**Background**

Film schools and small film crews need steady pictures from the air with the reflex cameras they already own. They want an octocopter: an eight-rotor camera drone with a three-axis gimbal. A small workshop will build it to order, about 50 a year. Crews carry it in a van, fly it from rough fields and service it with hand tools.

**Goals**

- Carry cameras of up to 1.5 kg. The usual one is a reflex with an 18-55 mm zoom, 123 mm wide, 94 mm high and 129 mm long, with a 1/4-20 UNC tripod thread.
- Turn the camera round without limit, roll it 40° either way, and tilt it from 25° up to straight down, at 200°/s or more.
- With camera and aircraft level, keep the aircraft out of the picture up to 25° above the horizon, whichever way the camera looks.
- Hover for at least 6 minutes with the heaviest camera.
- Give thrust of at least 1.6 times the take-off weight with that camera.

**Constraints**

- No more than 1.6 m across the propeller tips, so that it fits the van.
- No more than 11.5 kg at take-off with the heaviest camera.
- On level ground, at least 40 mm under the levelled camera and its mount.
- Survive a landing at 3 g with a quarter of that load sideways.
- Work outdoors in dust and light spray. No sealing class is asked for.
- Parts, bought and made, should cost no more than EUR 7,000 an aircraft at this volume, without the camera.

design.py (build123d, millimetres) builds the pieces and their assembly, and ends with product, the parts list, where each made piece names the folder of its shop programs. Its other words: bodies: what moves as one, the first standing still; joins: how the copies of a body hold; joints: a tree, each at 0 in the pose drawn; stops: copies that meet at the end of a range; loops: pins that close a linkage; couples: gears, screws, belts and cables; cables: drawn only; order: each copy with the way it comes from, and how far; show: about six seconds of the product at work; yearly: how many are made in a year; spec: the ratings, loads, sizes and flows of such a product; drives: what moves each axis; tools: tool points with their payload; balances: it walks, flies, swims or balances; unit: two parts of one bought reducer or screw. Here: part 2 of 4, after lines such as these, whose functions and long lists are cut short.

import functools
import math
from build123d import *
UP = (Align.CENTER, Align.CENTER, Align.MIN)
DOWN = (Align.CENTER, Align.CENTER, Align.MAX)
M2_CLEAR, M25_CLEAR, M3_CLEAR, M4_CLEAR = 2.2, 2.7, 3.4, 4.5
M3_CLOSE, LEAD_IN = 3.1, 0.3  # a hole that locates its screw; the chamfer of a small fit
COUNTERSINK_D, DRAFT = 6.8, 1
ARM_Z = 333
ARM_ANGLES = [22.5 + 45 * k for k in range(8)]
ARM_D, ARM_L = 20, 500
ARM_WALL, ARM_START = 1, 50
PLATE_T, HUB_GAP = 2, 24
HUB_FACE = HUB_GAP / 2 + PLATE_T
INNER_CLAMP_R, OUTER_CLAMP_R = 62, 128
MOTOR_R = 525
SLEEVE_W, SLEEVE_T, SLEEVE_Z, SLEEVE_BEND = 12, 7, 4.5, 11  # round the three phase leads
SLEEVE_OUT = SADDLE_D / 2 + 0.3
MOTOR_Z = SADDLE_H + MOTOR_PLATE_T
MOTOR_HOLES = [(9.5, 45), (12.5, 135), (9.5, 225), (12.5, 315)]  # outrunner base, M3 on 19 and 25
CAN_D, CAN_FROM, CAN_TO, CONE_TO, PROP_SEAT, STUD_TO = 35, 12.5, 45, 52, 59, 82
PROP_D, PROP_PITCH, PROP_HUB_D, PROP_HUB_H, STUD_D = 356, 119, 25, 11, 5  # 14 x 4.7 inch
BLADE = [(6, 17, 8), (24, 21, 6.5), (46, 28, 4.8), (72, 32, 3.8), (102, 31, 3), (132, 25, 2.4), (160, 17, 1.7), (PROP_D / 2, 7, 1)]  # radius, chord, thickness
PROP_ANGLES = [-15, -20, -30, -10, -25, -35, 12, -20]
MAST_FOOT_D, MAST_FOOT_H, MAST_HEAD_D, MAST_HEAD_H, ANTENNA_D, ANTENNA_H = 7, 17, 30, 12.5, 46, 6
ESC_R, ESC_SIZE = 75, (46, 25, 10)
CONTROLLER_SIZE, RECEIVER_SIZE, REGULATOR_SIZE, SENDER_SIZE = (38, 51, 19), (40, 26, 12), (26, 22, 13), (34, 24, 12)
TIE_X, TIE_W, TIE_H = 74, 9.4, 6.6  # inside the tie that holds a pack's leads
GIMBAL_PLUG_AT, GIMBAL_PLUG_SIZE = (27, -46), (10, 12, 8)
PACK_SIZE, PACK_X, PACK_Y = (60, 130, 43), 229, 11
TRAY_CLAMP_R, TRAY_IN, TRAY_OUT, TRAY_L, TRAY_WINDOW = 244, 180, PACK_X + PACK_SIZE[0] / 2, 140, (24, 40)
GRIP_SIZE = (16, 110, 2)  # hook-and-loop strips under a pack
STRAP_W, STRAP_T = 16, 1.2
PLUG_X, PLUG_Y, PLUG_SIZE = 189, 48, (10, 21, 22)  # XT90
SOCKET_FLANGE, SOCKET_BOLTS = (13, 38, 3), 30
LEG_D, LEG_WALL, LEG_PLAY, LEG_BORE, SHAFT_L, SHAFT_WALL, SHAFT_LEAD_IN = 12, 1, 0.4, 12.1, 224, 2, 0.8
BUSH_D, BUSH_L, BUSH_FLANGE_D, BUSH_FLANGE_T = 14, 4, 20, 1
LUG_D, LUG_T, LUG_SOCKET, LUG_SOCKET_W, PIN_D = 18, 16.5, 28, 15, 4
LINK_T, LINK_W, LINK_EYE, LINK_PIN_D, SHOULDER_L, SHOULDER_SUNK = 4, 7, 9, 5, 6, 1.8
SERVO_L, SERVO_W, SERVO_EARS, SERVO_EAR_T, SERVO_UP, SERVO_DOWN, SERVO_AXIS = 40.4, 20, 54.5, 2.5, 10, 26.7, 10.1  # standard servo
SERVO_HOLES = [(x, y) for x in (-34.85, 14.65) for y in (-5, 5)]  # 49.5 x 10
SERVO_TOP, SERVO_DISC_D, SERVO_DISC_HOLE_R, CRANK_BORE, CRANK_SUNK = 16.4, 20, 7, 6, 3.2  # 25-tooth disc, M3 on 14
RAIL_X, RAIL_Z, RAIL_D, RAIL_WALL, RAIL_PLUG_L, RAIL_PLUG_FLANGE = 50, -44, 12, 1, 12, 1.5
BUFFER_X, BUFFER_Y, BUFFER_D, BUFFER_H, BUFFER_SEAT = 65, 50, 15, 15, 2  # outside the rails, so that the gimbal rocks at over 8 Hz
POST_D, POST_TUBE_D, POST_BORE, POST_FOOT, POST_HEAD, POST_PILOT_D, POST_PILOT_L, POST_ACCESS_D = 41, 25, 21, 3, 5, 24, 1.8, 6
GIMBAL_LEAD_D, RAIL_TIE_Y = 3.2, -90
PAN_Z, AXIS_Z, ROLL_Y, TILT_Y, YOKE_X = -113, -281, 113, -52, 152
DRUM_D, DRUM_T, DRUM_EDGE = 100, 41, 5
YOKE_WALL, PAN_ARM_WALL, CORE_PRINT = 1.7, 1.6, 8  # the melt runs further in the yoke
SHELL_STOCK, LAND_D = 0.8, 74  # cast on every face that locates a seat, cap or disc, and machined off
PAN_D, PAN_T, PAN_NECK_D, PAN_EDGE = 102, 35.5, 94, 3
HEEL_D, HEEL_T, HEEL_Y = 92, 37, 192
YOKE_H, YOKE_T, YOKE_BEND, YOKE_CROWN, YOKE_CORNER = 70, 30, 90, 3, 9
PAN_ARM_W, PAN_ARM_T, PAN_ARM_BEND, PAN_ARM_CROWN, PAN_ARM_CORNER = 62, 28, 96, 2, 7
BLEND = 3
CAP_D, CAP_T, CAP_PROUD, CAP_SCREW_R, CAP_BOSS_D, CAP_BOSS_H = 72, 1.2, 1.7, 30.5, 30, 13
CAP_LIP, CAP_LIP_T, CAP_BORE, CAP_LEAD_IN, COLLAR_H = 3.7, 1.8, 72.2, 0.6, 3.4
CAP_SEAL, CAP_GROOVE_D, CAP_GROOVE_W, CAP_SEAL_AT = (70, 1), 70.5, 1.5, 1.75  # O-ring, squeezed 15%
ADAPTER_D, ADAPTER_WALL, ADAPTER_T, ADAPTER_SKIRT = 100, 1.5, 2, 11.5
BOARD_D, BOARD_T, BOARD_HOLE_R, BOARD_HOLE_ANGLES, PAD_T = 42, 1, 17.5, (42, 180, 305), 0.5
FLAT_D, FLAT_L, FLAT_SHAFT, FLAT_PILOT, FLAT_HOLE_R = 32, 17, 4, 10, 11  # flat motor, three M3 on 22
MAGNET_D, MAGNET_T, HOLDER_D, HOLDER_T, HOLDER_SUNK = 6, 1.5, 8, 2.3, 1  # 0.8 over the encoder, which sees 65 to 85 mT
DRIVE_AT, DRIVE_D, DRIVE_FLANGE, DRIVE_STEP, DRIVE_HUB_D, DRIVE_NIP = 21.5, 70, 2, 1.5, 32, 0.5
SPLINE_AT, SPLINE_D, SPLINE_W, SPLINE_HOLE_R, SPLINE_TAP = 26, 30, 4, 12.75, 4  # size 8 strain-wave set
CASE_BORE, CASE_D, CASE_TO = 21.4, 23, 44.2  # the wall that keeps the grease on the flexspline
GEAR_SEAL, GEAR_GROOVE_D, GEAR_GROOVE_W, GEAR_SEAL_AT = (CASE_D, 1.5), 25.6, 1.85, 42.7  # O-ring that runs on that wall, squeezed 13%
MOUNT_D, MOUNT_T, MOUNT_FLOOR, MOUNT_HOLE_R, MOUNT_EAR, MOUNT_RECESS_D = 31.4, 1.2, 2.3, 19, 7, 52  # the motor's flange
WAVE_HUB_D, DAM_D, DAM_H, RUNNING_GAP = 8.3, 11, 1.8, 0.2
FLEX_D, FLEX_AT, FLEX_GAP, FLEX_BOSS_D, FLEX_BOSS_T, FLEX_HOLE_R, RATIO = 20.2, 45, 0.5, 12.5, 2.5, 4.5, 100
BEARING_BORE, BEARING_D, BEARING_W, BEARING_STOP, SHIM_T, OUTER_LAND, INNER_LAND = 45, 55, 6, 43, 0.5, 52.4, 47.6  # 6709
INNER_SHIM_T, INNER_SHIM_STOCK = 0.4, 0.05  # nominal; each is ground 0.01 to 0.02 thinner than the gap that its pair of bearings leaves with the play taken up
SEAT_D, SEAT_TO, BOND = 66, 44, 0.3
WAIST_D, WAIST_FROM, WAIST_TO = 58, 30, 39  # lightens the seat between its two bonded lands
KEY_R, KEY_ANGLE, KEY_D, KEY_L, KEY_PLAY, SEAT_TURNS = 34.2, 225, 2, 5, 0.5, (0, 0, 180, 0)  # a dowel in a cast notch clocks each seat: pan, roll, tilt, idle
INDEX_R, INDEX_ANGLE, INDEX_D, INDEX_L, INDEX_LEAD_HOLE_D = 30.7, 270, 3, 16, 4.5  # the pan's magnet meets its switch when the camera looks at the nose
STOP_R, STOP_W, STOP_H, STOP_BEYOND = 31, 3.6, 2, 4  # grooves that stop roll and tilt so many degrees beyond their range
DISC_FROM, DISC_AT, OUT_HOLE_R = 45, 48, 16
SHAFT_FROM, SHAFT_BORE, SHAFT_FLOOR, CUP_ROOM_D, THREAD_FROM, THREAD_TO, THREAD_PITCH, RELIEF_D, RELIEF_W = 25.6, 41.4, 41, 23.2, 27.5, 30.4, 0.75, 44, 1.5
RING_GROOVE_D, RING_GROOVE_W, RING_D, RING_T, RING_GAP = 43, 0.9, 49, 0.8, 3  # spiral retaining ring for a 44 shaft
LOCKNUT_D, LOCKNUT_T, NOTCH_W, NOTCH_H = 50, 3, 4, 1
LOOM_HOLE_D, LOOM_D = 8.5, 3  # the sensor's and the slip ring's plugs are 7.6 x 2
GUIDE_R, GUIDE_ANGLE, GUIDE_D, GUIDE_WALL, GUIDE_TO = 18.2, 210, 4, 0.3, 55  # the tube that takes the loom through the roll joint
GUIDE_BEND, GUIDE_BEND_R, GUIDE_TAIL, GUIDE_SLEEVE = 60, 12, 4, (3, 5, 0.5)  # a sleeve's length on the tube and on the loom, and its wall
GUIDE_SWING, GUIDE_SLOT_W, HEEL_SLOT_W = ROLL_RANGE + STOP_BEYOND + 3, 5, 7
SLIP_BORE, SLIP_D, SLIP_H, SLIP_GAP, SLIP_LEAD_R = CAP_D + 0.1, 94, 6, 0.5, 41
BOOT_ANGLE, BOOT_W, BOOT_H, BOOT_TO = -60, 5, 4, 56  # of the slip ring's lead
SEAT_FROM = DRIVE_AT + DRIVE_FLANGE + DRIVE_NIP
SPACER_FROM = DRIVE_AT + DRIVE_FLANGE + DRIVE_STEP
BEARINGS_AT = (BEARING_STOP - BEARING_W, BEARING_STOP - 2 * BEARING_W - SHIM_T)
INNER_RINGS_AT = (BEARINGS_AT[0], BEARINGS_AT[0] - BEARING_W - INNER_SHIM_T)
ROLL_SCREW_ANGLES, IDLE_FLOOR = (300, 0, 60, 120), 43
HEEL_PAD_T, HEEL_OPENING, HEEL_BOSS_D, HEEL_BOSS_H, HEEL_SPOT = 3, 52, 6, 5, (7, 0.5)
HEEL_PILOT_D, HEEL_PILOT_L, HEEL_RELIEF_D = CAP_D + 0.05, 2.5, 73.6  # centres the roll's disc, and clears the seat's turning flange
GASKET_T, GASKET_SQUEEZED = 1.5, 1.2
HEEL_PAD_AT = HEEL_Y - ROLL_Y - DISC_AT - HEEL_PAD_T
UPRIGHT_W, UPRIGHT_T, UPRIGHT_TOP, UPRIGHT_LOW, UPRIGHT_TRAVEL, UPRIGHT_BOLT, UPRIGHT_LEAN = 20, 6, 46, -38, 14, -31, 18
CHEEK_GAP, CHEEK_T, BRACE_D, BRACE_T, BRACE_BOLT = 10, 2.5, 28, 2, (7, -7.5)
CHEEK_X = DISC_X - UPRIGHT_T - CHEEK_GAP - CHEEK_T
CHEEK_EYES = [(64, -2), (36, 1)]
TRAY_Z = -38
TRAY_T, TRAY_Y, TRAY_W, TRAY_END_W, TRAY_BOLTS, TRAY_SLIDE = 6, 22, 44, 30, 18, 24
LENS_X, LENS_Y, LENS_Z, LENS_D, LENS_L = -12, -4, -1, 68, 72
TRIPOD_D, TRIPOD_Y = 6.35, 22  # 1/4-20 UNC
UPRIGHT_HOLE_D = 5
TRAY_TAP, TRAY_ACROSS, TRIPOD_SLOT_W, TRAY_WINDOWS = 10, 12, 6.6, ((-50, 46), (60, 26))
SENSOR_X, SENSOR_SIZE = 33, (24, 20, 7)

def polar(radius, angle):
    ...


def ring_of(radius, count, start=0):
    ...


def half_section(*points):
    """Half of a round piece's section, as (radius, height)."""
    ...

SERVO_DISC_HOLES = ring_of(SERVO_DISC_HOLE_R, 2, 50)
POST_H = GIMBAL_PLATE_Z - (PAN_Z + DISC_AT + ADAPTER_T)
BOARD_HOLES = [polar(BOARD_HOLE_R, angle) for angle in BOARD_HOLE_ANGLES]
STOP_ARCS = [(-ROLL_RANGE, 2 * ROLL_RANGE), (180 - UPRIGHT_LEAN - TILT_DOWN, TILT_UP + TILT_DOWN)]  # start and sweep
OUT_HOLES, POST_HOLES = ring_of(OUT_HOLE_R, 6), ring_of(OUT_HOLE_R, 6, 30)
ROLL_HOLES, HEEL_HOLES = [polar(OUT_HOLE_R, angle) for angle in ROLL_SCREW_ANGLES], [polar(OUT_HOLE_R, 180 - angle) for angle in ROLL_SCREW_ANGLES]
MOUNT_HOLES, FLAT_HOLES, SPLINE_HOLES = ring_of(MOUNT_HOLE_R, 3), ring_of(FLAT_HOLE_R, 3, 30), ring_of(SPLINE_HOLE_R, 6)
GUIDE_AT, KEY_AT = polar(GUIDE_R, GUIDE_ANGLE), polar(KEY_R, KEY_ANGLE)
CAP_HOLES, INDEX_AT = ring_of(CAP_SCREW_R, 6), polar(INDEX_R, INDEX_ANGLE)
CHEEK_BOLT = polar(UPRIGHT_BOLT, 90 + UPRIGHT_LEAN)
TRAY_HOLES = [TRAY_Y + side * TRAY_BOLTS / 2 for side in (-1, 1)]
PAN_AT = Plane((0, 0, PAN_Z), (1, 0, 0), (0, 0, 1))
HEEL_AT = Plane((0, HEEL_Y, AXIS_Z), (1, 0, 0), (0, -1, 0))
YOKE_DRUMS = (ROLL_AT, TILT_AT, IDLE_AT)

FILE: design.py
def make_gimbal_post():
    """A spool, shut at the top, with a pilot at each end. The foot's screws go in through holes in the head."""
    rim, tube_r, bore, pilot, head = POST_D / 2, POST_TUBE_D / 2, POST_BORE / 2, POST_PILOT_D / 2 - 0.03, POST_H - POST_HEAD
    low, top = -POST_PILOT_L, POST_H + POST_PILOT_L
    with BuildPart() as post:
        revolve(half_section((bore, low), (pilot - LEAD_IN, low), (pilot, low + LEAD_IN), (pilot, 0), (rim, 0), (rim, POST_FOOT), (tube_r, POST_FOOT), (tube_r, head), (rim, head),
                             (rim, POST_H), (pilot, POST_H), (pilot, top - LEAD_IN), (pilot - LEAD_IN, top), (0, top), (0, POST_H), (bore, POST_H)), Axis.Z)
        with Locations((0, 0, POST_H)):
            with Locations(OUT_HOLES):
                CounterBoreHole(M3_CLEAR / 2, POST_ACCESS_D / 2, POST_HEAD)
            with Locations(POST_HOLES):
                Hole(1.5, POST_HEAD)
    return post.part


def make_pan_adapter():
    """Sits with z = 0 on the pan's output disc, in a recess that centres it; its skirt shields the slip ring."""
    rim, inside, recess, hub = ADAPTER_D / 2, ADAPTER_D / 2 - ADAPTER_WALL, CAP_D / 2 + 0.05, POST_D / 2 + 0.5
    with BuildPart() as adapter:
        revolve(half_section((POST_PILOT_D / 2, 0), (recess, 0), (recess, -1), (inside, -1), (inside, -ADAPTER_SKIRT), (rim, -ADAPTER_SKIRT),
                             (rim, 0), (rim - 1, 1), (hub, 1), (hub, ADAPTER_T), (POST_PILOT_D / 2, ADAPTER_T)), Axis.Z)
        with Locations(OUT_HOLES):
            Hole(M3_CLEAR / 2)
        with Locations(Rot(0, 0, BOOT_ANGLE) * Pos(rim, 0, -1)):  # keys the slip ring by its lead's boot
            Box(4 * ADAPTER_WALL, BOOT_W, ADAPTER_SKIRT, align=DOWN, mode=Mode.SUBTRACT)
    return adapter.part




def drum(plane, diameter, thickness, edge, wall=0):
    with BuildPart(mode=Mode.PRIVATE) as body:
        with Locations(plane.offset(wall)):
            Cylinder(diameter / 2 - wall, thickness - 2 * wall, align=UP)
        fillet(body.edges().filter_by(GeomType.CIRCLE), edge - wall)
    return body.part


def limb(corners, bend, across, width, thickness, crown, corner, wall=0):
    """A section with crowned flanks and round corners, swept through bends; with a wall, the room inside it."""
    w, t = width / 2 - wall, thickness / 2 - wall
    with BuildLine(mode=Mode.PRIVATE) as path:
        FilletPolyline(*corners, radius=bend)
    line = path.wire()
    with BuildSketch(Plane(line @ 0, across, line % 0), mode=Mode.PRIVATE) as profile:
        with BuildLine():
            for side in (-1, 1):
                ThreePointArc((-w, side * (t - crown)), (0, side * t), (w, side * (t - crown)))
                Line((side * w, crown - t), (side * w, t - crown))
        make_face()
        fillet(profile.vertices(), corner - wall)
    return Solid.sweep(profile.sketch.face(), line)


def yoke_limb(wall=0):
    x, y = YOKE_X - DRUM_T / 2, ROLL_Y + DRUM_T / 2
    corners = [(-x, TILT_Y, AXIS_Z), (-x, y, AXIS_Z), (x, y, AXIS_Z), (x, TILT_Y, AXIS_Z)]
    return limb(corners, YOKE_BEND, (0, 0, 1), YOKE_H, YOKE_T, YOKE_CROWN, YOKE_CORNER, wall)


def pan_limb(wall=0):
    y, z = HEEL_Y - HEEL_T / 2, PAN_Z + PAN_T / 2
    return limb([(0, 0, z), (0, y, z), (0, y, AXIS_Z)], PAN_ARM_BEND, (1, 0, 0), PAN_ARM_W, PAN_ARM_T, PAN_ARM_CROWN, PAN_ARM_CORNER, wall)


def junctions(body):
    """The edges along which a limb runs into a drum."""
    return [edge for edge in body.edges() if edge.geom_type == GeomType.BSPLINE]


def wall_ring(plane, bore, start, end, wall):
    """Leaves a ring of the shell's wall standing in its room, with a root where it meets the drum's face at `end`."""
    with BuildSketch(Plane(plane.origin, plane.x_dir, -plane.y_dir), mode=Mode.PRIVATE) as section:
        Polygon((0, start), (bore / 2 + wall, start), (bore / 2 + wall, end - wall), (bore / 2 + 3 * wall, end - wall), (bore / 2 + 3 * wall, end), (0, end), align=None)
        fillet([v for v in section.vertices() if abs(v.X - bore / 2 - wall) < 0.01 and v.Y > start + 0.01], 1)
    revolve(section.sketch, Axis(plane.origin, plane.z_dir), mode=Mode.SUBTRACT)


def add_round(plane, *points):
    """Adds a round room, given as half its section about that plane's z."""
    with BuildSketch(Plane(plane.origin, plane.x_dir, -plane.y_dir), mode=Mode.PRIVATE) as section:
        Polygon(*points, align=None)
    revolve(section.sketch, Axis(plane.origin, plane.z_dir))


def open_drum(plane, turn, wall, stock):
    """Shapes a shell's room for a cartridge: the sleeve into which its seat is bonded, the notch for the seat's dowel, and the collar in which the cap seals."""
    sleeve, land, collar, mouth = (SEAT_D + BOND) / 2 - stock, DRUM_T + stock, CAP_BORE / 2 - stock, CAP_BORE / 2 + CAP_LEAD_IN
    notch_w, notch_h = KEY_D + KEY_PLAY, KEY_L - (SEAT_TO - DRUM_T) + KEY_PLAY
    key = plane.location * Rot(0, 0, turn + KEY_ANGLE) * Pos(KEY_R, 0, DRUM_T)
    wall_ring(plane, SEAT_D + BOND, SEAT_FROM, DRUM_T, wall)
    with Locations(key):
        Cylinder(notch_w / 2 + wall, notch_h + wall, align=DOWN, mode=Mode.SUBTRACT)
    with Locations(plane):
        Cone(CAP_BORE / 2 + CAP_T + COLLAR_H, CAP_BORE / 2 + CAP_T, COLLAR_H, align=UP, mode=Mode.SUBTRACT)
    add_round(plane, (0, SEAT_FROM - 1), (sleeve, SEAT_FROM - 1), (sleeve, land), (LAND_D / 2, land), (LAND_D / 2, land + CORE_PRINT), (0, land + CORE_PRINT))
    add_round(plane, (0, -CORE_PRINT), (mouth, -CORE_PRINT), (mouth, 0), (collar, mouth - collar), (collar, COLLAR_H + 1), (0, COLLAR_H + 1))
    with BuildSketch(Plane(key).offset(-notch_h), mode=Mode.PRIVATE) as notch:
        SlotCenterPoint((-KEY_D, 0), (0, 0), notch_w)
    extrude(notch.sketch, notch_h + stock + 1)


def yoke_outside(stock=0):
    """With stock, it and the room inside it are as cast."""
    with BuildPart(mode=Mode.PRIVATE) as outside:
        add([yoke_limb(), *(drum(plane, DRUM_D, DRUM_T, DRUM_EDGE) for plane in YOKE_DRUMS)])
        fillet(junctions(outside.part), BLEND)
        if stock:
            with Locations([plane.offset(DRUM_T).location for plane in YOKE_DRUMS]):
                Cylinder(LAND_D / 2, stock, align=UP)
    return outside.part


def yoke_room(stock=0):
    with BuildPart(mode=Mode.PRIVATE) as room:
        add([yoke_limb(YOKE_WALL), *(drum(plane, DRUM_D, DRUM_T, DRUM_EDGE, YOKE_WALL) for plane in YOKE_DRUMS)])
        for plane, turn in zip(YOKE_DRUMS, SEAT_TURNS[1:]):
            open_drum(plane, turn, YOKE_WALL, stock)
    return room.part


def make_yoke():
    with BuildPart() as yoke:
        add(yoke_outside())
        add(yoke_room(), mode=Mode.SUBTRACT)
    return yoke.part


def pan_arm_outside(stock=0):
    with BuildPart(mode=Mode.PRIVATE) as outside:
        add([pan_limb(), drum(PAN_AT, PAN_D, PAN_T, PAN_EDGE), drum(HEEL_AT, HEEL_D, HEEL_T, PAN_EDGE)])
        fillet(junctions(outside.part), BLEND)
        with Locations(PAN_AT.offset(PAN_T)):
            Cylinder(PAN_NECK_D / 2, DRUM_T + stock - PAN_T, align=UP)
    return outside.part


def guide_slot(angle, width):
    """The way of the loom's guide over the roll's range."""
    with BuildSketch(mode=Mode.PRIVATE) as slot:
        SlotArc(CenterArc((0, 0), GUIDE_R, angle - GUIDE_SWING, 2 * GUIDE_SWING, mode=Mode.PRIVATE), width)
    return slot.sketch


def pan_arm_room(stock=0):
    wall, pad, relief = PAN_ARM_WALL, HEEL_PAD_AT + HEEL_PAD_T, HEEL_RELIEF_D / 2 - stock
    pilot, step = HEEL_PILOT_D / 2 - stock, pad + HEEL_PILOT_L + stock
    with BuildPart(mode=Mode.PRIVATE) as room:
        add([pan_limb(wall), drum(PAN_AT, PAN_D, PAN_T, PAN_EDGE, wall), drum(HEEL_AT, HEEL_D, HEEL_T, PAN_EDGE, wall)])
        add(drum(PAN_AT.offset(DRUM_T / 2), PAN_NECK_D, DRUM_T / 2, PAN_EDGE, wall))
        open_drum(PAN_AT, SEAT_TURNS[0], wall, stock)
        with Locations(PAN_AT.offset(DRUM_T - wall - 2)), Locations((0, SLIP_LEAD_R)):
            Cylinder(LOOM_HOLE_D / 2, CORE_PRINT, align=UP)
        wall_ring(HEEL_AT, HEEL_RELIEF_D, HEEL_PAD_AT, HEEL_T, wall)  # with the pad that bears on the roll's disc
        add_round(HEEL_AT, (0, HEEL_PAD_AT - 1), (9, HEEL_PAD_AT - 1), (9, pad + stock), (pilot, pad + stock), (pilot, step), (relief, step), (relief, HEEL_T + CORE_PRINT), (0, HEEL_T + CORE_PRINT))
        extrude(HEEL_AT.offset(HEEL_PAD_AT - 1) * guide_slot(180 - GUIDE_ANGLE, HEEL_SLOT_W), HEEL_PAD_T + stock + 2, dir=HEEL_AT.z_dir)
        with Locations(HEEL_AT.offset(wall + 1)):
            Cylinder(HEEL_OPENING / 2, CORE_PRINT + wall, align=DOWN)
        with Locations(HEEL_AT), Locations(CAP_HOLES):
            Cylinder(HEEL_BOSS_D / 2, HEEL_BOSS_H, align=UP, mode=Mode.SUBTRACT)
    return room.part


def make_pan_arm():
    with BuildPart() as arm:
        add(pan_arm_outside())
        add(pan_arm_room(), mode=Mode.SUBTRACT)
        with Locations(HEEL_AT.offset(HEEL_PAD_AT)), Locations(HEEL_HOLES):
            Cylinder(M3_CLEAR / 2, HEEL_PAD_T, align=UP, mode=Mode.SUBTRACT)
            Cylinder(HEEL_SPOT[0] / 2, HEEL_SPOT[1], align=UP, mode=Mode.SUBTRACT)
        with Locations(HEEL_AT.offset(HEEL_BOSS_H)), Locations(CAP_HOLES):
            Hole(1.25, HEEL_BOSS_H)
    return arm.part


# Joint cartridge: each piece lies at its place along the joint's axis


def make_bearing_seat():
    """Its flange has a stop groove for the roll and, for the seat fitted half a turn round, one for the tilt."""
    body, bore, flange = SEAT_D / 2, BEARING_D / 2, CAP_D / 2
    with BuildPart() as seat:
        revolve(half_section((bore + 0.4, SEAT_FROM), (body - 0.4, SEAT_FROM), (body, SEAT_FROM + 0.4), (body, WAIST_FROM), (WAIST_D / 2, WAIST_FROM),
                             (WAIST_D / 2, WAIST_TO), (body, WAIST_TO), (body, DRUM_T), (flange, DRUM_T), (flange, SEAT_TO),
                             (OUTER_LAND / 2, SEAT_TO), (OUTER_LAND / 2, BEARING_STOP), (bore, BEARING_STOP), (bore, SEAT_FROM + 0.4)), Axis.Z)
        with Locations((0, 0, WAIST_FROM)), Locations(CAP_HOLES):
            Hole(1.25, WAIST_FROM - SEAT_FROM)
        with BuildSketch(Plane.XY.offset(SEAT_TO)):
            for start, sweep in STOP_ARCS:
                SlotArc(CenterArc((0, 0), STOP_R, start - STOP_BEYOND, sweep + 2 * STOP_BEYOND, mode=Mode.PRIVATE), STOP_W)
        extrude(amount=-STOP_H, mode=Mode.SUBTRACT)
        with Locations((*KEY_AT, SEAT_TO)):
            Hole(KEY_D / 2, SEAT_TO - DRUM_T)
        with Locations((*INDEX_AT, SEAT_TO)):
            Hole((INDEX_D + 0.1) / 2)
    return seat.part


def hollow_shaft(geared=True):
    """The bright disc and its hollow shaft, with an M45 x 0.75 thread for the locknut and a groove for the ring behind it.

    A geared one has a seat for the flexspline in its floor, and a groove for the O-ring that shuts the grease in.
    """
    journal, disc, end, groove, room = BEARING_BORE / 2, CAP_D / 2, RELIEF_D / 2, THREAD_FROM - RING_GROOVE_W, CUP_ROOM_D / 2
    seal_from, seal_to = GEAR_SEAL_AT - GEAR_GROOVE_W / 2, GEAR_SEAL_AT + GEAR_GROOVE_W / 2
    floor = [(0, FLEX_AT), (FLEX_BOSS_D / 2, FLEX_AT), (FLEX_BOSS_D / 2, FLEX_AT - 0.5), (room, FLEX_AT - 0.5), (room, seal_to), (GEAR_GROOVE_D / 2, seal_to), (GEAR_GROOVE_D / 2, seal_from),
             (room, seal_from), (room, SHAFT_FLOOR), (SHAFT_BORE / 2, SHAFT_FLOOR)] if geared else [(0, IDLE_FLOOR), (SHAFT_BORE / 2, IDLE_FLOOR)]
    with BuildPart(mode=Mode.PRIVATE) as shaft:
        revolve(half_section((SHAFT_BORE / 2, SHAFT_FROM), (end - 0.3, SHAFT_FROM), (end, SHAFT_FROM + 0.3), (end, groove), (RING_GROOVE_D / 2, groove),
                             (RING_GROOVE_D / 2, THREAD_FROM), (end, THREAD_FROM), (journal, THREAD_FROM + 0.5), (journal, THREAD_TO), (end, THREAD_TO),
                             (end, THREAD_TO + RELIEF_W), (journal, THREAD_TO + RELIEF_W), (journal, BEARING_STOP), (INNER_LAND / 2, BEARING_STOP),
                             (INNER_LAND / 2, DISC_FROM), (disc, DISC_FROM), (disc, DISC_AT - 0.8), (disc - 0.8, DISC_AT), (0, DISC_AT), *floor), Axis.Z)
        if geared:
            with Locations(ring_of(FLEX_HOLE_R, 6)):
                Hole(1, DISC_AT + 1)
    return shaft.part


def make_output_shaft():
    """Of the pan and the tilt."""
    with BuildPart() as shaft:
        add(hollow_shaft())
        with Locations(*OUT_HOLES, (STOP_R, 0)):
            Hole(1.5, DISC_AT + 1)
        with Locations(INDEX_AT):
            Hole((INDEX_D + 0.1) / 2, DISC_AT + 1)
    return shaft.part


def make_roll_shaft():
    """The loom's guide swings in its slot, 0.5 clear of both walls."""
    with BuildPart() as shaft:
        add(hollow_shaft())
        with Locations(*ROLL_HOLES, (STOP_R, 0)):
            Hole(1.5, DISC_AT + 1)
        with BuildSketch(Plane.XY.offset(SHAFT_FLOOR)):
            add(guide_slot(GUIDE_ANGLE, GUIDE_SLOT_W))
        extrude(amount=DISC_AT - SHAFT_FLOOR, mode=Mode.SUBTRACT)
    return shaft.part


def make_idle_shaft():
    with BuildPart() as shaft:
        add(hollow_shaft(geared=False))
        with Locations(ring_of(OUT_HOLE_R, 2)):
            Hole(1.5, DISC_AT + 1)
        with Locations((0, OUT_HOLE_R)):
            Hole(LOOM_HOLE_D / 2, DISC_AT + 1)
    return shaft.part


def ring(bore, outside, start, length):
    with BuildPart() as plain:
        with BuildSketch(Plane.XY.offset(start)):
            Circle(outside / 2)
            Circle(bore / 2, mode=Mode.SUBTRACT)
        extrude(amount=length)
    return plain.part


def make_locknut():
    back = INNER_RINGS_AT[1] - LOCKNUT_T
    with BuildPart() as nut:
        add(ring(BEARING_BORE, LOCKNUT_D, back, LOCKNUT_T))
        with Locations((0, 0, back)):  # for the socket's lugs
            Box(LOCKNUT_D + 2, NOTCH_W, NOTCH_H, align=UP, mode=Mode.SUBTRACT)
            Box(NOTCH_W, LOCKNUT_D + 2, NOTCH_H, align=UP, mode=Mode.SUBTRACT)
    return nut.part


def make_bearing_spacer():
    return ring(OUTER_LAND, BEARING_D - 0.1, SPACER_FROM, BEARINGS_AT[1] - SPACER_FROM)


def make_bearing_shim():
    return ring(OUTER_LAND - 0.6, BEARING_D - 0.4, BEARINGS_AT[0] - SHIM_T, SHIM_T)


def make_inner_shim(stock=0):
    return ring(BEARING_BORE + 0.3, INNER_LAND + 0.5, INNER_RINGS_AT[0] - INNER_SHIM_T - stock, INNER_SHIM_T + 2 * stock)


def make_idle_sleeve():
    """The one that is left slides in its seat, and so takes up 1 mm either way in the yoke's width."""
    return ring(BEARING_BORE + 0.05, INNER_LAND, INNER_RINGS_AT[1] + BEARING_W, BEARING_W + INNER_SHIM_T)


def make_magnet_holder():
    """Keeps the encoder's magnet off the rotor's steel; its back lies on z = 0."""
    with BuildPart() as holder:
        Cylinder(HOLDER_D / 2, HOLDER_T, align=UP)
        with Locations((0, 0, HOLDER_T)):
            Hole((MAGNET_D + 0.1) / 2, MAGNET_T - 0.5)
    return holder.part


def make_drive_plate():
    """The gear's housing, centred in the bearing seat. The circular spline goes into its pocket from the motor's side, and its sleeve closes round the flexspline.

    Its spigot clamps the outer rings while its flange stays off the seat. The flange is wider than the shell's sleeve, and catches it if the bond lets go.
    """
    step, hub, pocket, sleeve, recess = BEARING_D / 2 - 0.02, DRIVE_HUB_D / 2, SPLINE_D / 2, CASE_D / 2, MOUNT_RECESS_D / 2
    flange, mouth, floor = DRIVE_AT + DRIVE_FLANGE, DRIVE_AT + MOUNT_T, SPLINE_AT + SPLINE_W
    with BuildPart() as plate:
        revolve(half_section((recess, DRIVE_AT), (DRIVE_D / 2, DRIVE_AT), (DRIVE_D / 2, flange), (step, flange), (step, SPACER_FROM), (hub, SPACER_FROM), (hub, floor + SPLINE_TAP),
                             (sleeve, floor + SPLINE_TAP), (sleeve, CASE_TO - 2 * LEAD_IN), (sleeve - LEAD_IN, CASE_TO), (CASE_BORE / 2, CASE_TO), (CASE_BORE / 2, floor), (pocket, floor),
                             (pocket, mouth + LEAD_IN), (pocket + LEAD_IN, mouth), (recess, mouth)), Axis.Z)
        for places, diameter in ((CAP_HOLES, M25_CLEAR), ([INDEX_AT], INDEX_LEAD_HOLE_D), (SPLINE_HOLES + MOUNT_HOLES, 2), ([GUIDE_AT], GUIDE_D + 0.1)):
            with Locations(places):
                Hole(diameter / 2, CASE_TO)
    return plate.part

def make_motor_flange():
    """Carries the motor with its wave generator, and shuts the gear's pocket, in which it is centred. A dam round the generator's hub keeps the grease off the motor."""
    floor = DRIVE_AT + MOUNT_FLOOR
    with BuildPart() as flange:
        with BuildSketch(Plane.XY.offset(DRIVE_AT)) as outline:
            Circle(MOUNT_D / 2)
            with PolarLocations(MOUNT_HOLE_R / 2, 3):
                SlotCenterToCenter(MOUNT_HOLE_R, MOUNT_EAR)
            fillet([v for v in outline.vertices() if Vector(v).length < MOUNT_D / 2 + 0.01], 2.6)
            with Locations(MOUNT_HOLES):
                Circle(M2_CLEAR / 2, mode=Mode.SUBTRACT)
        extrude(amount=MOUNT_T)
        with Locations((0, 0, DRIVE_AT)):
            Cylinder(SPLINE_D / 2 - 0.02, MOUNT_FLOOR, align=UP)
            Cylinder(DAM_D / 2, MOUNT_FLOOR + DAM_H, align=UP)
            Cylinder(FLAT_PILOT / 2, MOUNT_T, align=UP, mode=Mode.SUBTRACT)
        Hole(WAVE_HUB_D / 2 + RUNNING_GAP, SPLINE_AT)
        with Locations((0, 0, floor)), Locations(FLAT_HOLES):
            CounterSinkHole(M3_CLEAR / 2, COUNTERSINK_D / 2, counter_sink_angle=90)
    return flange.part


def guide_path():
    """From the heel through the roll joint, and then outward, away from the rotor."""
    with BuildLine(Plane.XZ, mode=Mode.PRIVATE) as path:
        straight = Line((GUIDE_R, GUIDE_TO), (GUIDE_R, DRIVE_AT))
        bend = JernArc(straight @ 1, straight % 1, GUIDE_BEND_R, GUIDE_BEND)
        PolarLine(bend @ 1, GUIDE_TAIL, GUIDE_BEND - 90)
    return path.wire()


def make_loom_guide():
    """Bonded into the roll's drive plate; the loom lies still in it, and bends only in the heel."""
    path = guide_path()
    with BuildPart() as guide:
        with BuildSketch(Plane.XY.offset(GUIDE_TO)):
            with Locations((GUIDE_R, 0)):
                Circle(GUIDE_D / 2)
                Circle(GUIDE_D / 2 - GUIDE_WALL, mode=Mode.SUBTRACT)
        sweep(path=path)
    return guide.part


def cap(boss):
    rim, root, inside = CAP_D / 2, CAP_GROOVE_D / 2, CAP_T - CAP_PROUD
    seal_from, seal_to, lip = CAP_SEAL_AT - CAP_GROOVE_W / 2, CAP_SEAL_AT + CAP_GROOVE_W / 2, inside + CAP_LIP
    middle = [(0, inside), (0, -CAP_PROUD)]
    if boss:
        r, low = CAP_BOSS_D / 2, -CAP_PROUD - CAP_BOSS_H
        middle = [(r - CAP_T, inside), (r - CAP_T, low + CAP_T), (0, low + CAP_T), (0, low), (r - 0.8, low), (r, low + 0.8), (r, -CAP_PROUD)]
    with BuildPart() as lid:
        revolve(half_section((rim - 1, -CAP_PROUD), (rim, 1 - CAP_PROUD), (rim, seal_from), (root, seal_from), (root, seal_to), (rim, seal_to), (rim, lip),
                             (rim - CAP_LIP_T, lip), (rim - CAP_LIP_T, inside), *middle), Axis.Z)
        with Locations(CAP_HOLES):
            Hole(M25_CLEAR / 2)
        with Locations(BOARD_HOLES):
            Hole(M2_CLEAR / 2)
    return lid.part


def make_drum_cap():
    return cap(boss=False)


def make_pan_cap():
    return cap(boss=True)


def make_heel_cap():
    with BuildPart() as lid:
        Cylinder(CAP_D / 2, CAP_T, align=UP)
        with Locations(CAP_HOLES):
            Hole(M25_CLEAR / 2)
    return lid.part


def make_heel_gasket():
    with BuildPart() as gasket:  # drawn free; the cap squeezes it by a fifth
        add(ring(HEEL_OPENING + 2, CAP_D - 4, 0, GASKET_T))
        with Locations(CAP_HOLES):
            Hole(M25_CLEAR / 2)
    return gasket.part


def round_board(thickness):
    with BuildPart() as board:
        Cylinder(BOARD_D / 2, thickness, align=UP)
        with Locations(BOARD_HOLES):
            Hole(M2_CLEAR / 2)
    return board.part


def make_servo_board():
    return round_board(BOARD_T)


def make_gimbal_board():
    return round_board(BOARD_T)


def make_board_pad():
    """Insulates a board from its cap and leads its heat there."""
    return round_board(PAD_T)


# Cradle: the flat pieces lie with x to the rear and y up


def make_upright():
    """Slides up and down on the output disc's two screws, to balance the camera; a spanner reaches their hexagons from the front, behind the cheek."""
    with BuildPart() as upright:
        with BuildSketch():
            with Locations((0, (UPRIGHT_TOP + UPRIGHT_LOW) / 2)):
                RectangleRounded(UPRIGHT_W, UPRIGHT_TOP - UPRIGHT_LOW, 2)
            with GridLocations(0, 2 * OUT_HOLE_R, 1, 2):
                SlotCenterToCenter(UPRIGHT_TRAVEL, M3_CLEAR, rotation=90, mode=Mode.SUBTRACT)
            with Locations((0, UPRIGHT_TOP - 12)), GridLocations(9, 9, 2, 2):
                Circle(UPRIGHT_HOLE_D / 2, mode=Mode.SUBTRACT)
            with Locations((0, 0), (0, UPRIGHT_BOLT)):
                Circle(1.5, mode=Mode.SUBTRACT)
        extrude(amount=UPRIGHT_T)
    return upright.part


def make_cheek():
    """The tray's pierced side, with two eyes for the camera's lanyard."""
    low = TRAY_Z - TRAY_T - 2
    corners = [(72, 8, 7), (58, 6, 7), (53, -6, 3), (46, -6, 3), (42, 10, 7), (29, 8, 7), (22, -7, 5), (8, -1, 4), (1, -7, 5), (2, -19, 7), (-10, -20, 6), (-16, -13, 4),
               (-26, -24, 12), (-14, low, 5), (40, low, 10), (70, -16, 15)]  # each with its radius
    with BuildPart() as cheek:
        with BuildSketch() as outline:
            with BuildLine():
                Polyline(*(corner[:2] for corner in corners), close=True)
            make_face()
            for x, y, radius in corners:
                fillet(outline.vertices().sort_by_distance((x, y, 0))[0], radius)
            with Locations(CHEEK_EYES):
                Circle(3, mode=Mode.SUBTRACT)
            for x, y, length, angle in ((55, -17, 17, 50), (42, -21, 22, 60), (30, -22, 22, 75), (18, -20, 15, 80)):
                with Locations((x, y)):
                    SlotOverall(length, 6.5, rotation=angle, mode=Mode.SUBTRACT)
            with Locations([CHEEK_BOLT, BRACE_BOLT] + [(y, TRAY_Z - TRAY_T / 2) for y in TRAY_HOLES]):
                Circle(M3_CLEAR / 2, mode=Mode.SUBTRACT)
        extrude(amount=CHEEK_T)
    return cheek.part


def make_brace_disc():
    with BuildPart() as disc:
        Cylinder(BRACE_D / 2, BRACE_T, align=UP)
        Hole(M3_CLEAR / 2)
        with Locations(BRACE_BOLT):
            Hole(M3_CLEAR / 2)
    return disc.part


def make_camera_tray():
    """Its top is z = 0. The camera's screw slides fore and aft in one of three slots, or across between them."""
    with BuildPart() as tray:
        with BuildSketch() as outline:
            with BuildLine():
                Polyline((-CHEEK_X, 0), (-CHEEK_X, TRAY_END_W / 2), (-40, TRAY_W / 2), (40, TRAY_W / 2), (CHEEK_X, TRAY_END_W / 2), (CHEEK_X, 0))
                mirror(about=Plane.XZ)
            make_face()
            with GridLocations(TRAY_ACROSS, 0, 3, 1):
                SlotCenterToCenter(TRAY_SLIDE, TRIPOD_SLOT_W, rotation=90, mode=Mode.SUBTRACT)
            Rectangle(2 * TRAY_ACROSS, TRIPOD_SLOT_W, mode=Mode.SUBTRACT)
            for x, length in TRAY_WINDOWS:
                with Locations((x, 0)):
                    RectangleRounded(length, 24, 8, mode=Mode.SUBTRACT)
        extrude(amount=-TRAY_T)
        with Locations([Pos(side * CHEEK_X, y - TRAY_Y, -TRAY_T / 2) * Rot(0, side * 90, 0) for side in (-1, 1) for y in TRAY_HOLES]):
            Cylinder(1.5, TRAY_TAP, align=DOWN, mode=Mode.SUBTRACT)
    return tray.part


# Bought units


def make_lift_motor_stator():
    """Base, bearing tube and twelve wound poles; the leads leave at +x."""
    with BuildPart() as stator:
        revolve(half_section((2.55, 0), (15.2, 0), (17, 8), (17, CAN_FROM - 0.4), (6, CAN_FROM - 0.4), (6, CAN_TO - 0.1), (2.55, CAN_TO - 0.1)), Axis.Z)
        with BuildSketch(Plane.XY.offset(CAN_FROM + 3)):
            Circle(8)
            with PolarLocations(10, 12):
                Rectangle(7, 3.6)
            Circle(5, mode=Mode.SUBTRACT)
        extrude(amount=26)
        with PolarLocations(17, 3, 90, 270):  # cooling slots
            Box(7, 10, 3.5, align=UP, mode=Mode.SUBTRACT)
        with Locations((17, 0, SLEEVE_Z)):
            Box(4, SLEEVE_W, SLEEVE_T, mode=Mode.SUBTRACT)
        with Locations([polar(*hole) for hole in MOTOR_HOLES]):
            Cylinder(1.5, 6, align=UP, mode=Mode.SUBTRACT)
    return stator.part


def make_lead_sleeve():
    """From the motor's base round the saddle's rim to the arm's mouth."""
    with BuildPart() as sleeve:
        with BuildLine(Plane.XZ):
            start = Line((15, SLEEVE_Z), (SLEEVE_OUT, SLEEVE_Z))
            JernArc(start @ 1, start % 1, SLEEVE_BEND, -180)
        with BuildSketch(Plane.YZ.offset(15)):
            with Locations((0, SLEEVE_Z)):
                SlotOverall(SLEEVE_W, SLEEVE_T)
                SlotOverall(SLEEVE_W - 1, SLEEVE_T - 1, mode=Mode.SUBTRACT)
        sweep()
    return sleeve.part


def make_lift_motor_bell():
    with BuildPart() as bell:
        add(ring(CAN_D - 3, CAN_D, CAN_FROM, CAN_TO - CAN_FROM))
        with Locations((0, 0, CAN_FROM + 3)), PolarLocations(CAN_D / 2 - 2.3, 14):  # magnets
            Box(2.2, 5, 26, align=UP)
    return bell.part


def make_lift_motor_cap():
    with BuildPart() as end:
        revolve(half_section((STUD_D / 2, CAN_TO), (CAN_D / 2, CAN_TO), (CAN_D / 2, CAN_TO + 1.5), (11, CONE_TO), (STUD_D / 2, CONE_TO)), Axis.Z)
    return end.part


def make_lift_motor_shaft():
    """With the propeller adapter and its M5 stud."""
    with BuildPart() as shaft:
        revolve(half_section((0, 0.5), (STUD_D / 2, 0.5), (STUD_D / 2, CONE_TO), (10, CONE_TO), (10, PROP_SEAT), (STUD_D / 2, PROP_SEAT),
                             (STUD_D / 2, STUD_TO - 0.5), (STUD_D / 2 - 0.5, STUD_TO), (0, STUD_TO)), Axis.Z)
    return shaft.part


def propeller(hand):
    """Two twisted blades; hand 1 lifts when it turns anticlockwise, seen from above."""
    sections = []
    for radius, chord, thickness in BLADE:
        twist = min(math.degrees(math.atan(PROP_PITCH / (2 * math.pi * radius))), radius / 2)
        foil = [Vector(0, hand * c * chord / 2, t * thickness * (0.5 + 0.15 * c)) for c, t in ring_of(1, 12)]
        outline = Edge.make_spline(foil, periodic=True, parameters=list(range(13)))
        sections.append(Pos(radius, 0, PROP_HUB_H / 2) * Rot(hand * twist, 0, 0) * Wire(outline))
    with BuildPart() as prop:
        Cylinder(PROP_HUB_D / 2, PROP_HUB_H, align=UP)
        with PolarLocations(0, 2):
            add(Solid.make_loft(sections))
        Hole(STUD_D / 2 + 0.03)
    return prop.part


def make_left_propeller():
    return propeller(1)


def make_right_propeller():
    return propeller(-1)


def case(size, radius):
    with BuildPart() as unit:
        Box(*size, align=UP)
        fillet(unit.edges(), radius)
    return unit.part


def make_speed_controller():
    return case(ESC_SIZE, 3)


def make_flight_controller():
    return case(CONTROLLER_SIZE, 2)


def make_receiver():
    return case(RECEIVER_SIZE, 1.5)


def make_regulator():
    return case(REGULATOR_SIZE, 2.5)


def make_video_sender():
    return case(SENDER_SIZE, 1)


def make_aerial_socket():
    with BuildPart() as socket:  # SMA
        with BuildSketch():
            RegularPolygon(3.4, 6)
        extrude(amount=6)
        Cylinder(2.2, 14, align=UP)
    return socket.part


def make_aerial():
    with BuildPart() as aerial:
        Cylinder(2.8, 22, align=UP)
        fillet(aerial.edges().sort_by(Axis.Z)[-1], 2)
    return aerial.part


def make_gimbal_plug():
    """Either half of a latching six-way pair."""
    return case(GIMBAL_PLUG_SIZE, 0.8)


def make_inertial_sensor():
    return case(SENSOR_SIZE, 1)


def make_antenna():
    with BuildPart() as antenna:
        revolve(half_section((0, 0), (ANTENNA_D / 2 - 3, 0), (ANTENNA_D / 2, 2), (ANTENNA_D / 2, 3.5), (ANTENNA_D / 2 - 4, ANTENNA_H), (0, ANTENNA_H)), Axis.Z)
    return antenna.part


def make_pack():
    return case(PACK_SIZE, 5)


def make_balance_plug():
    """On its ribbon, which leaves the pack's rear face at y = 0."""
    with BuildPart() as plug:
        with Locations((0, 1, 0)):
            Box(9, 2, 26, align=UP)
        with Locations(Pos(0, 1, 26) * Rot(0, -15, 0)):
            Box(17, 6, 9)
    return plug.part


def make_strap():
    """Round the pack and under its tray, with a buckle on one side."""
    width, height, under = PACK_SIZE[0], PACK_SIZE[2], GRIP_SIZE[2] + PLATE_T
    with BuildPart() as strap:
        with BuildSketch(Plane.XZ):
            for grow, mode in ((STRAP_T, Mode.ADD), (0, Mode.SUBTRACT)):
                with BuildSketch(mode=Mode.PRIVATE) as loop:
                    with Locations((0, (height - under) / 2)):
                        Rectangle(width + 2 * grow, height + under + 2 * grow)
                    fillet(loop.vertices().group_by(Axis.Y)[-1], 5 + grow)
                add(loop.sketch, mode=mode)
        extrude(amount=STRAP_W / 2, both=True)
        with Locations((-width / 2 - STRAP_T - 1, 0, height * 0.62)):
            Box(2.4, STRAP_W + 5, 12)
    return strap.part


def make_pack_grip():
    with BuildPart() as strip:
        Box(*GRIP_SIZE, align=UP)
    return strip.part


def make_power_plug():
    """XT90, gripped by its two free ends."""
    with BuildPart() as plug:
        with BuildSketch():
            RectangleRounded(*PLUG_SIZE[:2], 2)
        extrude(amount=PLUG_SIZE[2])
        with Locations((0, 0, PLUG_SIZE[2] - 4)), GridLocations(0, PLUG_SIZE[1], 1, 2):
            Box(PLUG_SIZE[0], 1.6, 4, mode=Mode.SUBTRACT)
    return plug.part


def make_power_socket():
    """XT90 for a panel, whose top is HUB_FACE high."""
    with BuildPart() as socket:
        with BuildSketch():
            RectangleRounded(*PLUG_SIZE[:2], 2)
        extrude(amount=PLUG_SIZE[2])
        with BuildSketch(Plane.XY.offset(HUB_FACE)):
            RectangleRounded(*SOCKET_FLANGE[:2], 4)
            with GridLocations(0, SOCKET_BOLTS, 1, 2):
                Circle(1.6, mode=Mode.SUBTRACT)
        extrude(amount=SOCKET_FLANGE[2])
    return socket.part


def make_servo_case():
    middle = SERVO_AXIS - SERVO_L / 2
    with BuildPart() as servo:
        with BuildSketch(Plane.XY.offset(-SERVO_DOWN)):
            with Locations((middle, 0)):
                RectangleRounded(SERVO_L, SERVO_W, 1)
        extrude(amount=SERVO_DOWN + SERVO_UP)
        with BuildSketch():
            with Locations((middle, 0)):
                RectangleRounded(SERVO_EARS, SERVO_W, 1.6)
            with Locations(SERVO_HOLES):
                Circle(2.2, mode=Mode.SUBTRACT)
        extrude(amount=SERVO_EAR_T)
        Cylinder(6.5, SERVO_UP + 1.6, align=UP)
        with Locations((0, 0, SERVO_UP + 1.6)):
            Hole(3, 4)
    return servo.part


def make_servo_disc():
    """The servo's output, with the aluminium disc on its 25-tooth spline."""
    with BuildPart() as disc:
        with BuildSketch(Plane.XY.offset(SERVO_TOP)):
            Circle(SERVO_DISC_D / 2)
            with Locations(SERVO_DISC_HOLES):
                Circle(1.5, mode=Mode.SUBTRACT)
        extrude(amount=-3)
        with Locations((0, 0, SERVO_UP - 2.35)):
            Cylinder(2.95, 6, align=UP)
    return disc.part


def grommet(hole, bore, flange, panel=PLATE_T, lip=2):
    """In a panel that stands on z = 0."""
    with BuildPart() as rubber:
        revolve(half_section((bore / 2, -lip), (flange / 2 - lip / 3, -lip), (flange / 2, 0), (hole / 2, 0), (hole / 2, panel), (flange / 2, panel),
                             (flange / 2 - lip / 3, panel + lip), (bore / 2, panel + lip)), Axis.Z)
    return rubber.part


def make_cable_tie():
    """Through the lower hub plate, whose top is z = 0, and round two leads under it."""
    with BuildPart() as tie:
        with BuildSketch(Plane.YZ):
            with Locations((0, -TIE_H / 2)):
                RectangleRounded(TIE_W + 2, TIE_H + 2, 2)
                RectangleRounded(TIE_W, TIE_H, 1, mode=Mode.SUBTRACT)
        extrude(amount=1.25, both=True)
        with Locations((0, 0, -TIE_H)):
            Box(4.7, 5, 3.6, align=DOWN)
    return tie.part


def make_rail_tie():
    """Round a rail, whose axis is y, and the gimbal's lead under it."""
    with BuildPart() as tie:
        with BuildSketch(Plane.XZ):
            for grow, mode in ((1, Mode.ADD), (0, Mode.SUBTRACT)):
                Circle(RAIL_D / 2 + grow, mode=mode)
                RectangleRounded(GIMBAL_LEAD_D + 2 * grow, RAIL_D / 2 + GIMBAL_LEAD_D + grow, 1.5 + grow, align=(Align.CENTER, Align.MAX), mode=mode)
        extrude(amount=1.25, both=True)
        with Locations((0, 0, RAIL_D / 2 + 0.2)):
            Box(5, 4.7, 3.6, align=UP)
    return tie.part


def make_arm_bush():
    with BuildPart() as bush:  # keeps the phase leads off the tube's edge
        Cylinder(ARM_D / 2, 1, align=UP)
        Cylinder(ARM_D / 2 - ARM_WALL, 6, align=DOWN)
        Hole(ARM_D / 2 - ARM_WALL - 1.2)
    return bush.part


def make_leg_bush():
    with BuildPart() as bush:
        Cylinder(BUSH_FLANGE_D / 2, BUSH_FLANGE_T, align=DOWN)
        Cylinder(BUSH_D / 2, BUSH_L - BUSH_FLANGE_T, align=UP)
        Hole(LEG_D / 2 + 0.05)
    return bush.part


def make_lead_bush():
    """Slit, so that it goes round a loom whose plug has passed the hole."""
    return ring(LOOM_D + 0.6, LOOM_HOLE_D, IDLE_FLOOR, DISC_AT - IDLE_FLOOR)


def make_loom_sleeve():
    """Shrunk over the guide's mouth, at z = 0, and the loom that leaves it."""
    on_tube, on_loom, wall = GUIDE_SLEEVE
    tube_r, loom_r = GUIDE_D / 2, LOOM_D / 2
    with BuildPart() as sleeve:
        revolve(half_section((tube_r, -on_tube), (tube_r + wall, -on_tube), (tube_r + wall, 0.5), (loom_r + wall, 1.5), (loom_r + wall, on_loom), (loom_r, on_loom), (loom_r, 1), (tube_r, 0)), Axis.Z)
    return sleeve.part


def make_o_ring(bore, cord):
    with BuildPart() as seal:
        Torus((bore + cord) / 2, cord / 2)
    return seal.part


def make_dowel(diameter, length):
    with BuildPart() as dowel:
        Cylinder(diameter / 2, length, align=UP)
        chamfer(dowel.edges().filter_by(GeomType.CIRCLE), diameter / 10)
    return dowel.part


def rod(diameter, length):
    with BuildPart() as plain:
        Cylinder(diameter / 2, length, align=UP)
    return plain.part


def make_buffer():
    with BuildPart() as buffer:
        Cylinder(BUFFER_D / 2, BUFFER_H, align=UP)
        with Locations(Pos(0, 0, BUFFER_H), Rot(180, 0, 0)):
            Hole(2, 4.5)
    return buffer.part


def make_flat_motor_stator():
    """Flange, Hall board with its lead tab at -y, and nine wound poles."""
    with BuildPart() as stator:
        with Locations((0, 0, DRIVE_AT)):
            Cylinder(FLAT_D / 2, 5, align=DOWN)
            Cylinder(FLAT_PILOT / 2, 1, align=UP)
            Cylinder(5, FLAT_L - 2.1, align=DOWN)
            with Locations(FLAT_HOLES):
                Hole(1.5, 4.5)
        with BuildSketch(Plane.XY.offset(DRIVE_AT - 6.4)):
            Circle(FLAT_D / 2)
            Rectangle(13, FLAT_D / 2 + 4, align=(Align.CENTER, Align.MAX))
        extrude(amount=1)
        with Locations((0, 0, DRIVE_AT - FLAT_L + 3)), PolarLocations(8.6, 9):
            Box(8.4, 3.2, 6, align=UP)
        Hole(FLAT_SHAFT / 2 + 0.03, DRIVE_AT + 2)
    return stator.part


def make_flat_motor_rotor():
    back, recess = DRIVE_AT - FLAT_L, HOLDER_D / 2 + 0.03
    with BuildPart() as rotor:
        revolve(half_section((0, back + HOLDER_SUNK), (recess, back + HOLDER_SUNK), (recess, back), (FLAT_D / 2 - 0.5, back), (FLAT_D / 2, back + 0.5), (FLAT_D / 2, back + 10), (13.4, back + 10),
                             (13.4, back + 2), (FLAT_SHAFT / 2, back + 2), (FLAT_SHAFT / 2, SPLINE_AT + SPLINE_W), (0, SPLINE_AT + SPLINE_W)), Axis.Z)
        with Locations((FLAT_SHAFT / 2, 0, DRIVE_AT + 1.4)):  # the flat that drives the wave generator
            Box(1, FLAT_SHAFT, 8, align=UP, mode=Mode.SUBTRACT)
    return rotor.part


def make_wave_generator():
    with BuildPart() as plug:
        with Locations((0, 0, SPLINE_AT + SPLINE_W)):
            Cylinder(FLEX_D / 2 - 0.4, SPLINE_W - 0.3, align=DOWN)
            Cylinder(WAVE_HUB_D / 2, SPLINE_W + 3.1, align=DOWN)
        with BuildSketch(Plane.XY.offset(DRIVE_AT)):
            Circle(FLAT_SHAFT / 2 + 0.02)
            with Locations((FLAT_SHAFT / 2, 0)):
                Rectangle(0.96, FLAT_SHAFT, mode=Mode.SUBTRACT)
        extrude(amount=10, mode=Mode.SUBTRACT)
    return plug.part


def make_flexspline():
    r, boss, floor = FLEX_D / 2, FLEX_BOSS_D / 2, FLEX_AT - 1.4
    with BuildPart() as cup:
        revolve(half_section((2.5, FLEX_AT), (boss, FLEX_AT), (boss, floor), (r - 1, floor), (r, floor - 1), (r, SPLINE_AT + FLEX_GAP), (r - 0.35, SPLINE_AT + FLEX_GAP),
                             (r - 0.35, floor - 1.15), (r - 1.15, floor - 0.35), (boss, floor - 0.35), (boss, FLEX_AT - FLEX_BOSS_T), (2.5, FLEX_AT - FLEX_BOSS_T)), Axis.Z)
        with Locations(ring_of(FLEX_HOLE_R, 6)):
            Hole(M2_CLEAR / 2, FLEX_AT + 1)
    return cup.part


def make_circular_spline():
    with BuildPart() as spline:
        add(ring(FLEX_D + 0.1, SPLINE_D, SPLINE_AT, SPLINE_W))
        with Locations(SPLINE_HOLES):
            Hole(M2_CLEAR / 2, FLEX_AT)
    return spline.part


def make_bearing_outer_ring():
    with BuildPart() as race:
        add(ring(OUTER_LAND - 0.6, BEARING_D, 0, BEARING_W))
        add(ring(INNER_LAND + 0.7, OUTER_LAND, 0.4, BEARING_W - 0.8))  # seals
    return race.part


def make_bearing_inner_ring():
    return ring(BEARING_BORE, INNER_LAND + 0.6, 0, BEARING_W)


def make_retaining_ring():
    """One turn of flat wire, wound into its groove."""
    with BuildPart() as turn:
        add(ring(RING_GROOVE_D, RING_D, THREAD_FROM - RING_GROOVE_W, RING_T))
        Box(RING_D, RING_GAP, THREAD_FROM, align=(Align.MIN, Align.CENTER, Align.MIN), mode=Mode.SUBTRACT)
    return turn.part


def make_slip_ring_rotor():
    """Centred on the bearing seat's flange."""
    return ring(SLIP_BORE, SLIP_D, DRUM_T, SLIP_H / 2 - SLIP_GAP / 2)


def make_slip_ring_stator():
    """Centred on the output disc's rim; its lead leaves through a boot."""
    with BuildPart() as stator:
        add(ring(SLIP_BORE, SLIP_D, DRUM_T + (SLIP_H + SLIP_GAP) / 2, (SLIP_H - SLIP_GAP) / 2))
        with Locations(Rot(0, 0, BOOT_ANGLE) * Pos(BOOT_TO, 0, DRUM_T + SLIP_H)):
            for length, height in ((BOOT_TO - SLIP_D / 2 - SLIP_GAP, BOOT_H), (BOOT_TO - SLIP_D / 2 + 1, 2)):
                Box(length, BOOT_W - 0.2, height, align=(Align.MAX, Align.CENTER, Align.MAX))
    return stator.part


def make_camera_body():
    """The origin is the middle of the lens mount; it looks along -y."""
    base = TRAY_Z - LENS_Z
    with BuildPart() as camera:
        with BuildSketch(Plane.XZ.offset(-7)) as front:
            with BuildLine():
                Polyline((-71, base), (52, base), (52, 31), (28, 39), (-30, 39), (-71, 30), close=True)
            make_face()
            fillet(front.vertices().filter_by(lambda v: v.Y > 0), 12)
        extrude(amount=-45)
        fillet(camera.faces().filter_by(Axis.Y).edges().filter_by(lambda e: e.center().Z > base + 1), 5)
        for z, y, width, depth in ((base, 8, 26, 36), (0, 6, 28, 42), (18, 5, 29, 46), (27, 13, 22, 32)):  # grip
            with BuildSketch(Plane.XY.offset(z)):
                with Locations((-56, y)):
                    RectangleRounded(width, depth, width / 2 - 3)
        loft()
        for z, y, width, depth, corner in ((20, 22, 66, 58, 12), (39, 19, 54, 64, 12), (48, 21, 42, 58, 10), (54, 28, 26, 42, 7)):  # prism and flash
            with BuildSketch(Plane.XY.offset(z)):
                with Locations((0, y)):
                    RectangleRounded(width, depth, corner)
        loft()
        Cylinder(35.5, 9, rotation=(-90, 0, 0), align=UP)
        Cylinder(LENS_D / 2 + 1, LENS_L, rotation=(90, 0, 0), align=UP, mode=Mode.SUBTRACT)
        Cylinder(25, 6, rotation=(-90, 0, 0), align=UP, mode=Mode.SUBTRACT)  # bayonet
        with Locations((0, 4, 0)):
            Cylinder(27, 2, rotation=(-90, 0, 0), align=UP, mode=Mode.SUBTRACT)
        with Locations((0, 35, 53)):  # shoe
            Box(20, 19, 4, align=UP)
        with Locations((0, 35, 55.5)):
            Box(13, 20, 2, align=UP, mode=Mode.SUBTRACT)
        with Locations((-42, 26, 33)):  # mode dial
            Cylinder(10, 9.5, align=UP)
        with Locations(Pos(-56, -6, 21) * Rot(30, 0, 0)):  # release
            Cylinder(4.5, 5, align=UP)
        with Locations((0, 52, 39)):  # eyepiece
            Box(32, 10, 20)
        with Locations((0, TRIPOD_Y - LENS_Y, base)):
            Cylinder(TRIPOD_D / 2, 6, align=UP, mode=Mode.SUBTRACT)
    return camera.part


def make_camera_lens():
    r = LENS_D / 2
    with BuildPart() as lens:
        revolve(half_section((0, -6), (27, -6), (27, -4), (25, -4), (25, 0), (r - 2, 0), (r - 0.5, 3), (r - 0.5, 12), (r - 1.2, 12), (r - 1.2, 44), (r - 0.5, 44), (r - 0.5, 52), (r - 2.5, 55), (r - 4, 55), (r - 4, 61),
                             (r - 2.5, 61), (r - 2.5, LENS_L - 1), (r - 3.5, LENS_L), (r - 5.5, LENS_L), (r - 5.5, LENS_L - 3), (r - 9, LENS_L - 4), (19, LENS_L - 9), (20.5, LENS_L - 9), (20.5, LENS_L - 12), (0, LENS_L - 12)), Axis.Z)
        with Locations((0, 0, 28)), PolarLocations(r - 1, 40):  # zoom ring
            Box(2, 2.8, 29)
    return lens.part


def make_lens_glass():
    with BuildPart() as glass:
        with BuildSketch(Plane.XZ):
            with BuildLine():
                Polyline((0, LENS_L - 5.5), (0, LENS_L - 12), (20.5, LENS_L - 12), (20.5, LENS_L - 9), (18.5, LENS_L - 9))
                RadiusArc((18.5, LENS_L - 9), (0, LENS_L - 5.5), -51)
            make_face()
        revolve(axis=Axis.Z)
    return glass.part


# Standard parts: a screw bears on z = 0 with its shank below; nuts, washers and spacers stand on z = 0

HEADS = {  # head's diameter and height, key's width
    "ISO4762": {2: (3.8, 2, 1.5), 3: (5.5, 3, 2.5)},
    "ISO7380": {2.5: (4.7, 1.4, 1.5), 3: (5.7, 1.65, 2), 4: (7.6, 2.2, 2.5)},
    "ISO10642": {3: (6.72, 0, 2)},
    "ISO7045": {2: (4, 1.6, 1.2)},
    "TAPPING": {2.9: (5.6, 2.2, 2)},
}


@functools.cache
def make_screw(standard, d, length):
    across, high, key = HEADS[standard][d]
    r = across / 2
    head = {"ISO4762": [(d / 2, 0), (r, 0), (r, 0.9 * high), (r - 0.1 * high, high)], "ISO10642": [(d / 2, d / 2 - r), (r, 0)]}.get(
        standard, [(d / 2, 0), (r, 0), (r, 0.15 * high), (0.88 * r, 0.5 * high), (0.5 * r, high)])
    with BuildPart() as screw:
        revolve(half_section((0, -length), (0.38 * d, -length), (d / 2, 0.12 * d - length), *head, (0, high)), Axis.Z)
        with BuildSketch(Plane.XY.offset(high)):
            RegularPolygon(key / 2, 6, major_radius=False)
        extrude(amount=-0.4 * d, mode=Mode.SUBTRACT)
    return screw.part


def make_hexagon_screw():
    with BuildPart() as screw:
        with BuildSketch():
            RegularPolygon(2.75, 6, major_radius=False)
        extrude(amount=2)
        Cylinder(1.5, 12, align=DOWN)
    return screw.part


@functools.cache
def make_nut(d, flats, high, collar=0):
    with BuildPart() as nut:
        with BuildSketch():
            RegularPolygon(flats / 2, 6, major_radius=False)
        extrude(amount=high)
        if collar:
            Cylinder(flats / 2 - 0.2, high + collar, align=UP)
        Hole(d / 2)
    return nut.part


def make_standoff(d, flats, length, stud):
    with BuildPart() as standoff:
        with BuildSketch():
            RegularPolygon(flats / 2, 6, major_radius=False)
        extrude(amount=length)
        Cylinder(d / 2, stud, align=DOWN)
        with Locations((0, 0, length)):
            Hole(d / 2, 7)
    return standoff.part


def make_shoulder_screw():
    """Its shoulder seats on z = 0."""
    r, head = LINK_PIN_D / 2 - 0.01, SHOULDER_L + 4
    with BuildPart() as screw:
        revolve(half_section((0, -8), (1.6, -8), (2, -7.6), (2, -2), (1.5, -2), (1.5, 0), (r, 0), (r, SHOULDER_L), (4.5, SHOULDER_L), (4.5, head - 0.4), (4.1, head), (0, head)), Axis.Z)
        with BuildSketch(Plane.XY.offset(head)):
            RegularPolygon(1.25, 6, major_radius=False)
        extrude(amount=-2, mode=Mode.SUBTRACT)
    return screw.part


def make_set_screw():
    """Threadlocked. As a stop's pin it stands just under the disc's face and runs clear of its groove's floor; others close the disc's spare holes."""
    with BuildPart() as screw:
        Cylinder(1.5, 5, align=DOWN)
        with BuildSketch():
            RegularPolygon(0.75, 6, major_radius=False)
        extrude(amount=-1.5, mode=Mode.SUBTRACT)
    return screw.part


def make_spring_pin():
    with BuildPart() as pin:
        with Locations((0, 0, -LUG_D / 2)):
            Cylinder(PIN_D / 2, LUG_D)
            chamfer(pin.edges().filter_by(GeomType.CIRCLE), 0.75, 0.4)
            Cylinder(PIN_D / 2 - 0.8, LUG_D, mode=Mode.SUBTRACT)
        with Locations((0, -PIN_D / 2, -LUG_D / 2)):
            Box(0.48, PIN_D, LUG_D, mode=Mode.SUBTRACT)
    return pin.part


def make_camera_screw():
    with BuildPart() as screw:
        Cylinder(8, 3, align=UP)
        with Locations((0, 0, 3)):
            Box(17, 1.8, 3, mode=Mode.SUBTRACT)
        Cylinder(TRIPOD_D / 2, TRAY_T + 4.5, align=DOWN)
    return screw.part


# Where things are

OVER, TO_Y = Rot(180, 0, 0), Rot(-90, 0, 0)  # turn a piece's z to -z and to +y
UPRIGHT = Rot(90, 0, 0)  # a flat piece's y becomes the height
HUB = Pos(0, 0, ARM_Z)
ARMS = [HUB * Rot(0, 0, angle) for angle in ARM_ANGLES]
MOTORS = [arm * Pos(MOTOR_R, 0, MOTOR_Z) for arm in ARMS]
PROPS = [motor * Pos(0, 0, PROP_SEAT) * Rot(0, 0, turn - angle) for motor, turn, angle in zip(MOTORS, PROP_ANGLES, ARM_ANGLES)]
INNER_CLAMPS = [arm * Pos(INNER_CLAMP_R, 0, 0) for arm in ARMS]
OUTER_CLAMPS = [arm * Pos(OUTER_CLAMP_R, 0, 0) for arm in ARMS]
TRAY_ARMS = (7, 0, 3, 4)
TRAY_CLAMPS = [ARMS[k] * Pos(TRAY_CLAMP_R, 0, 0) for k in TRAY_ARMS]
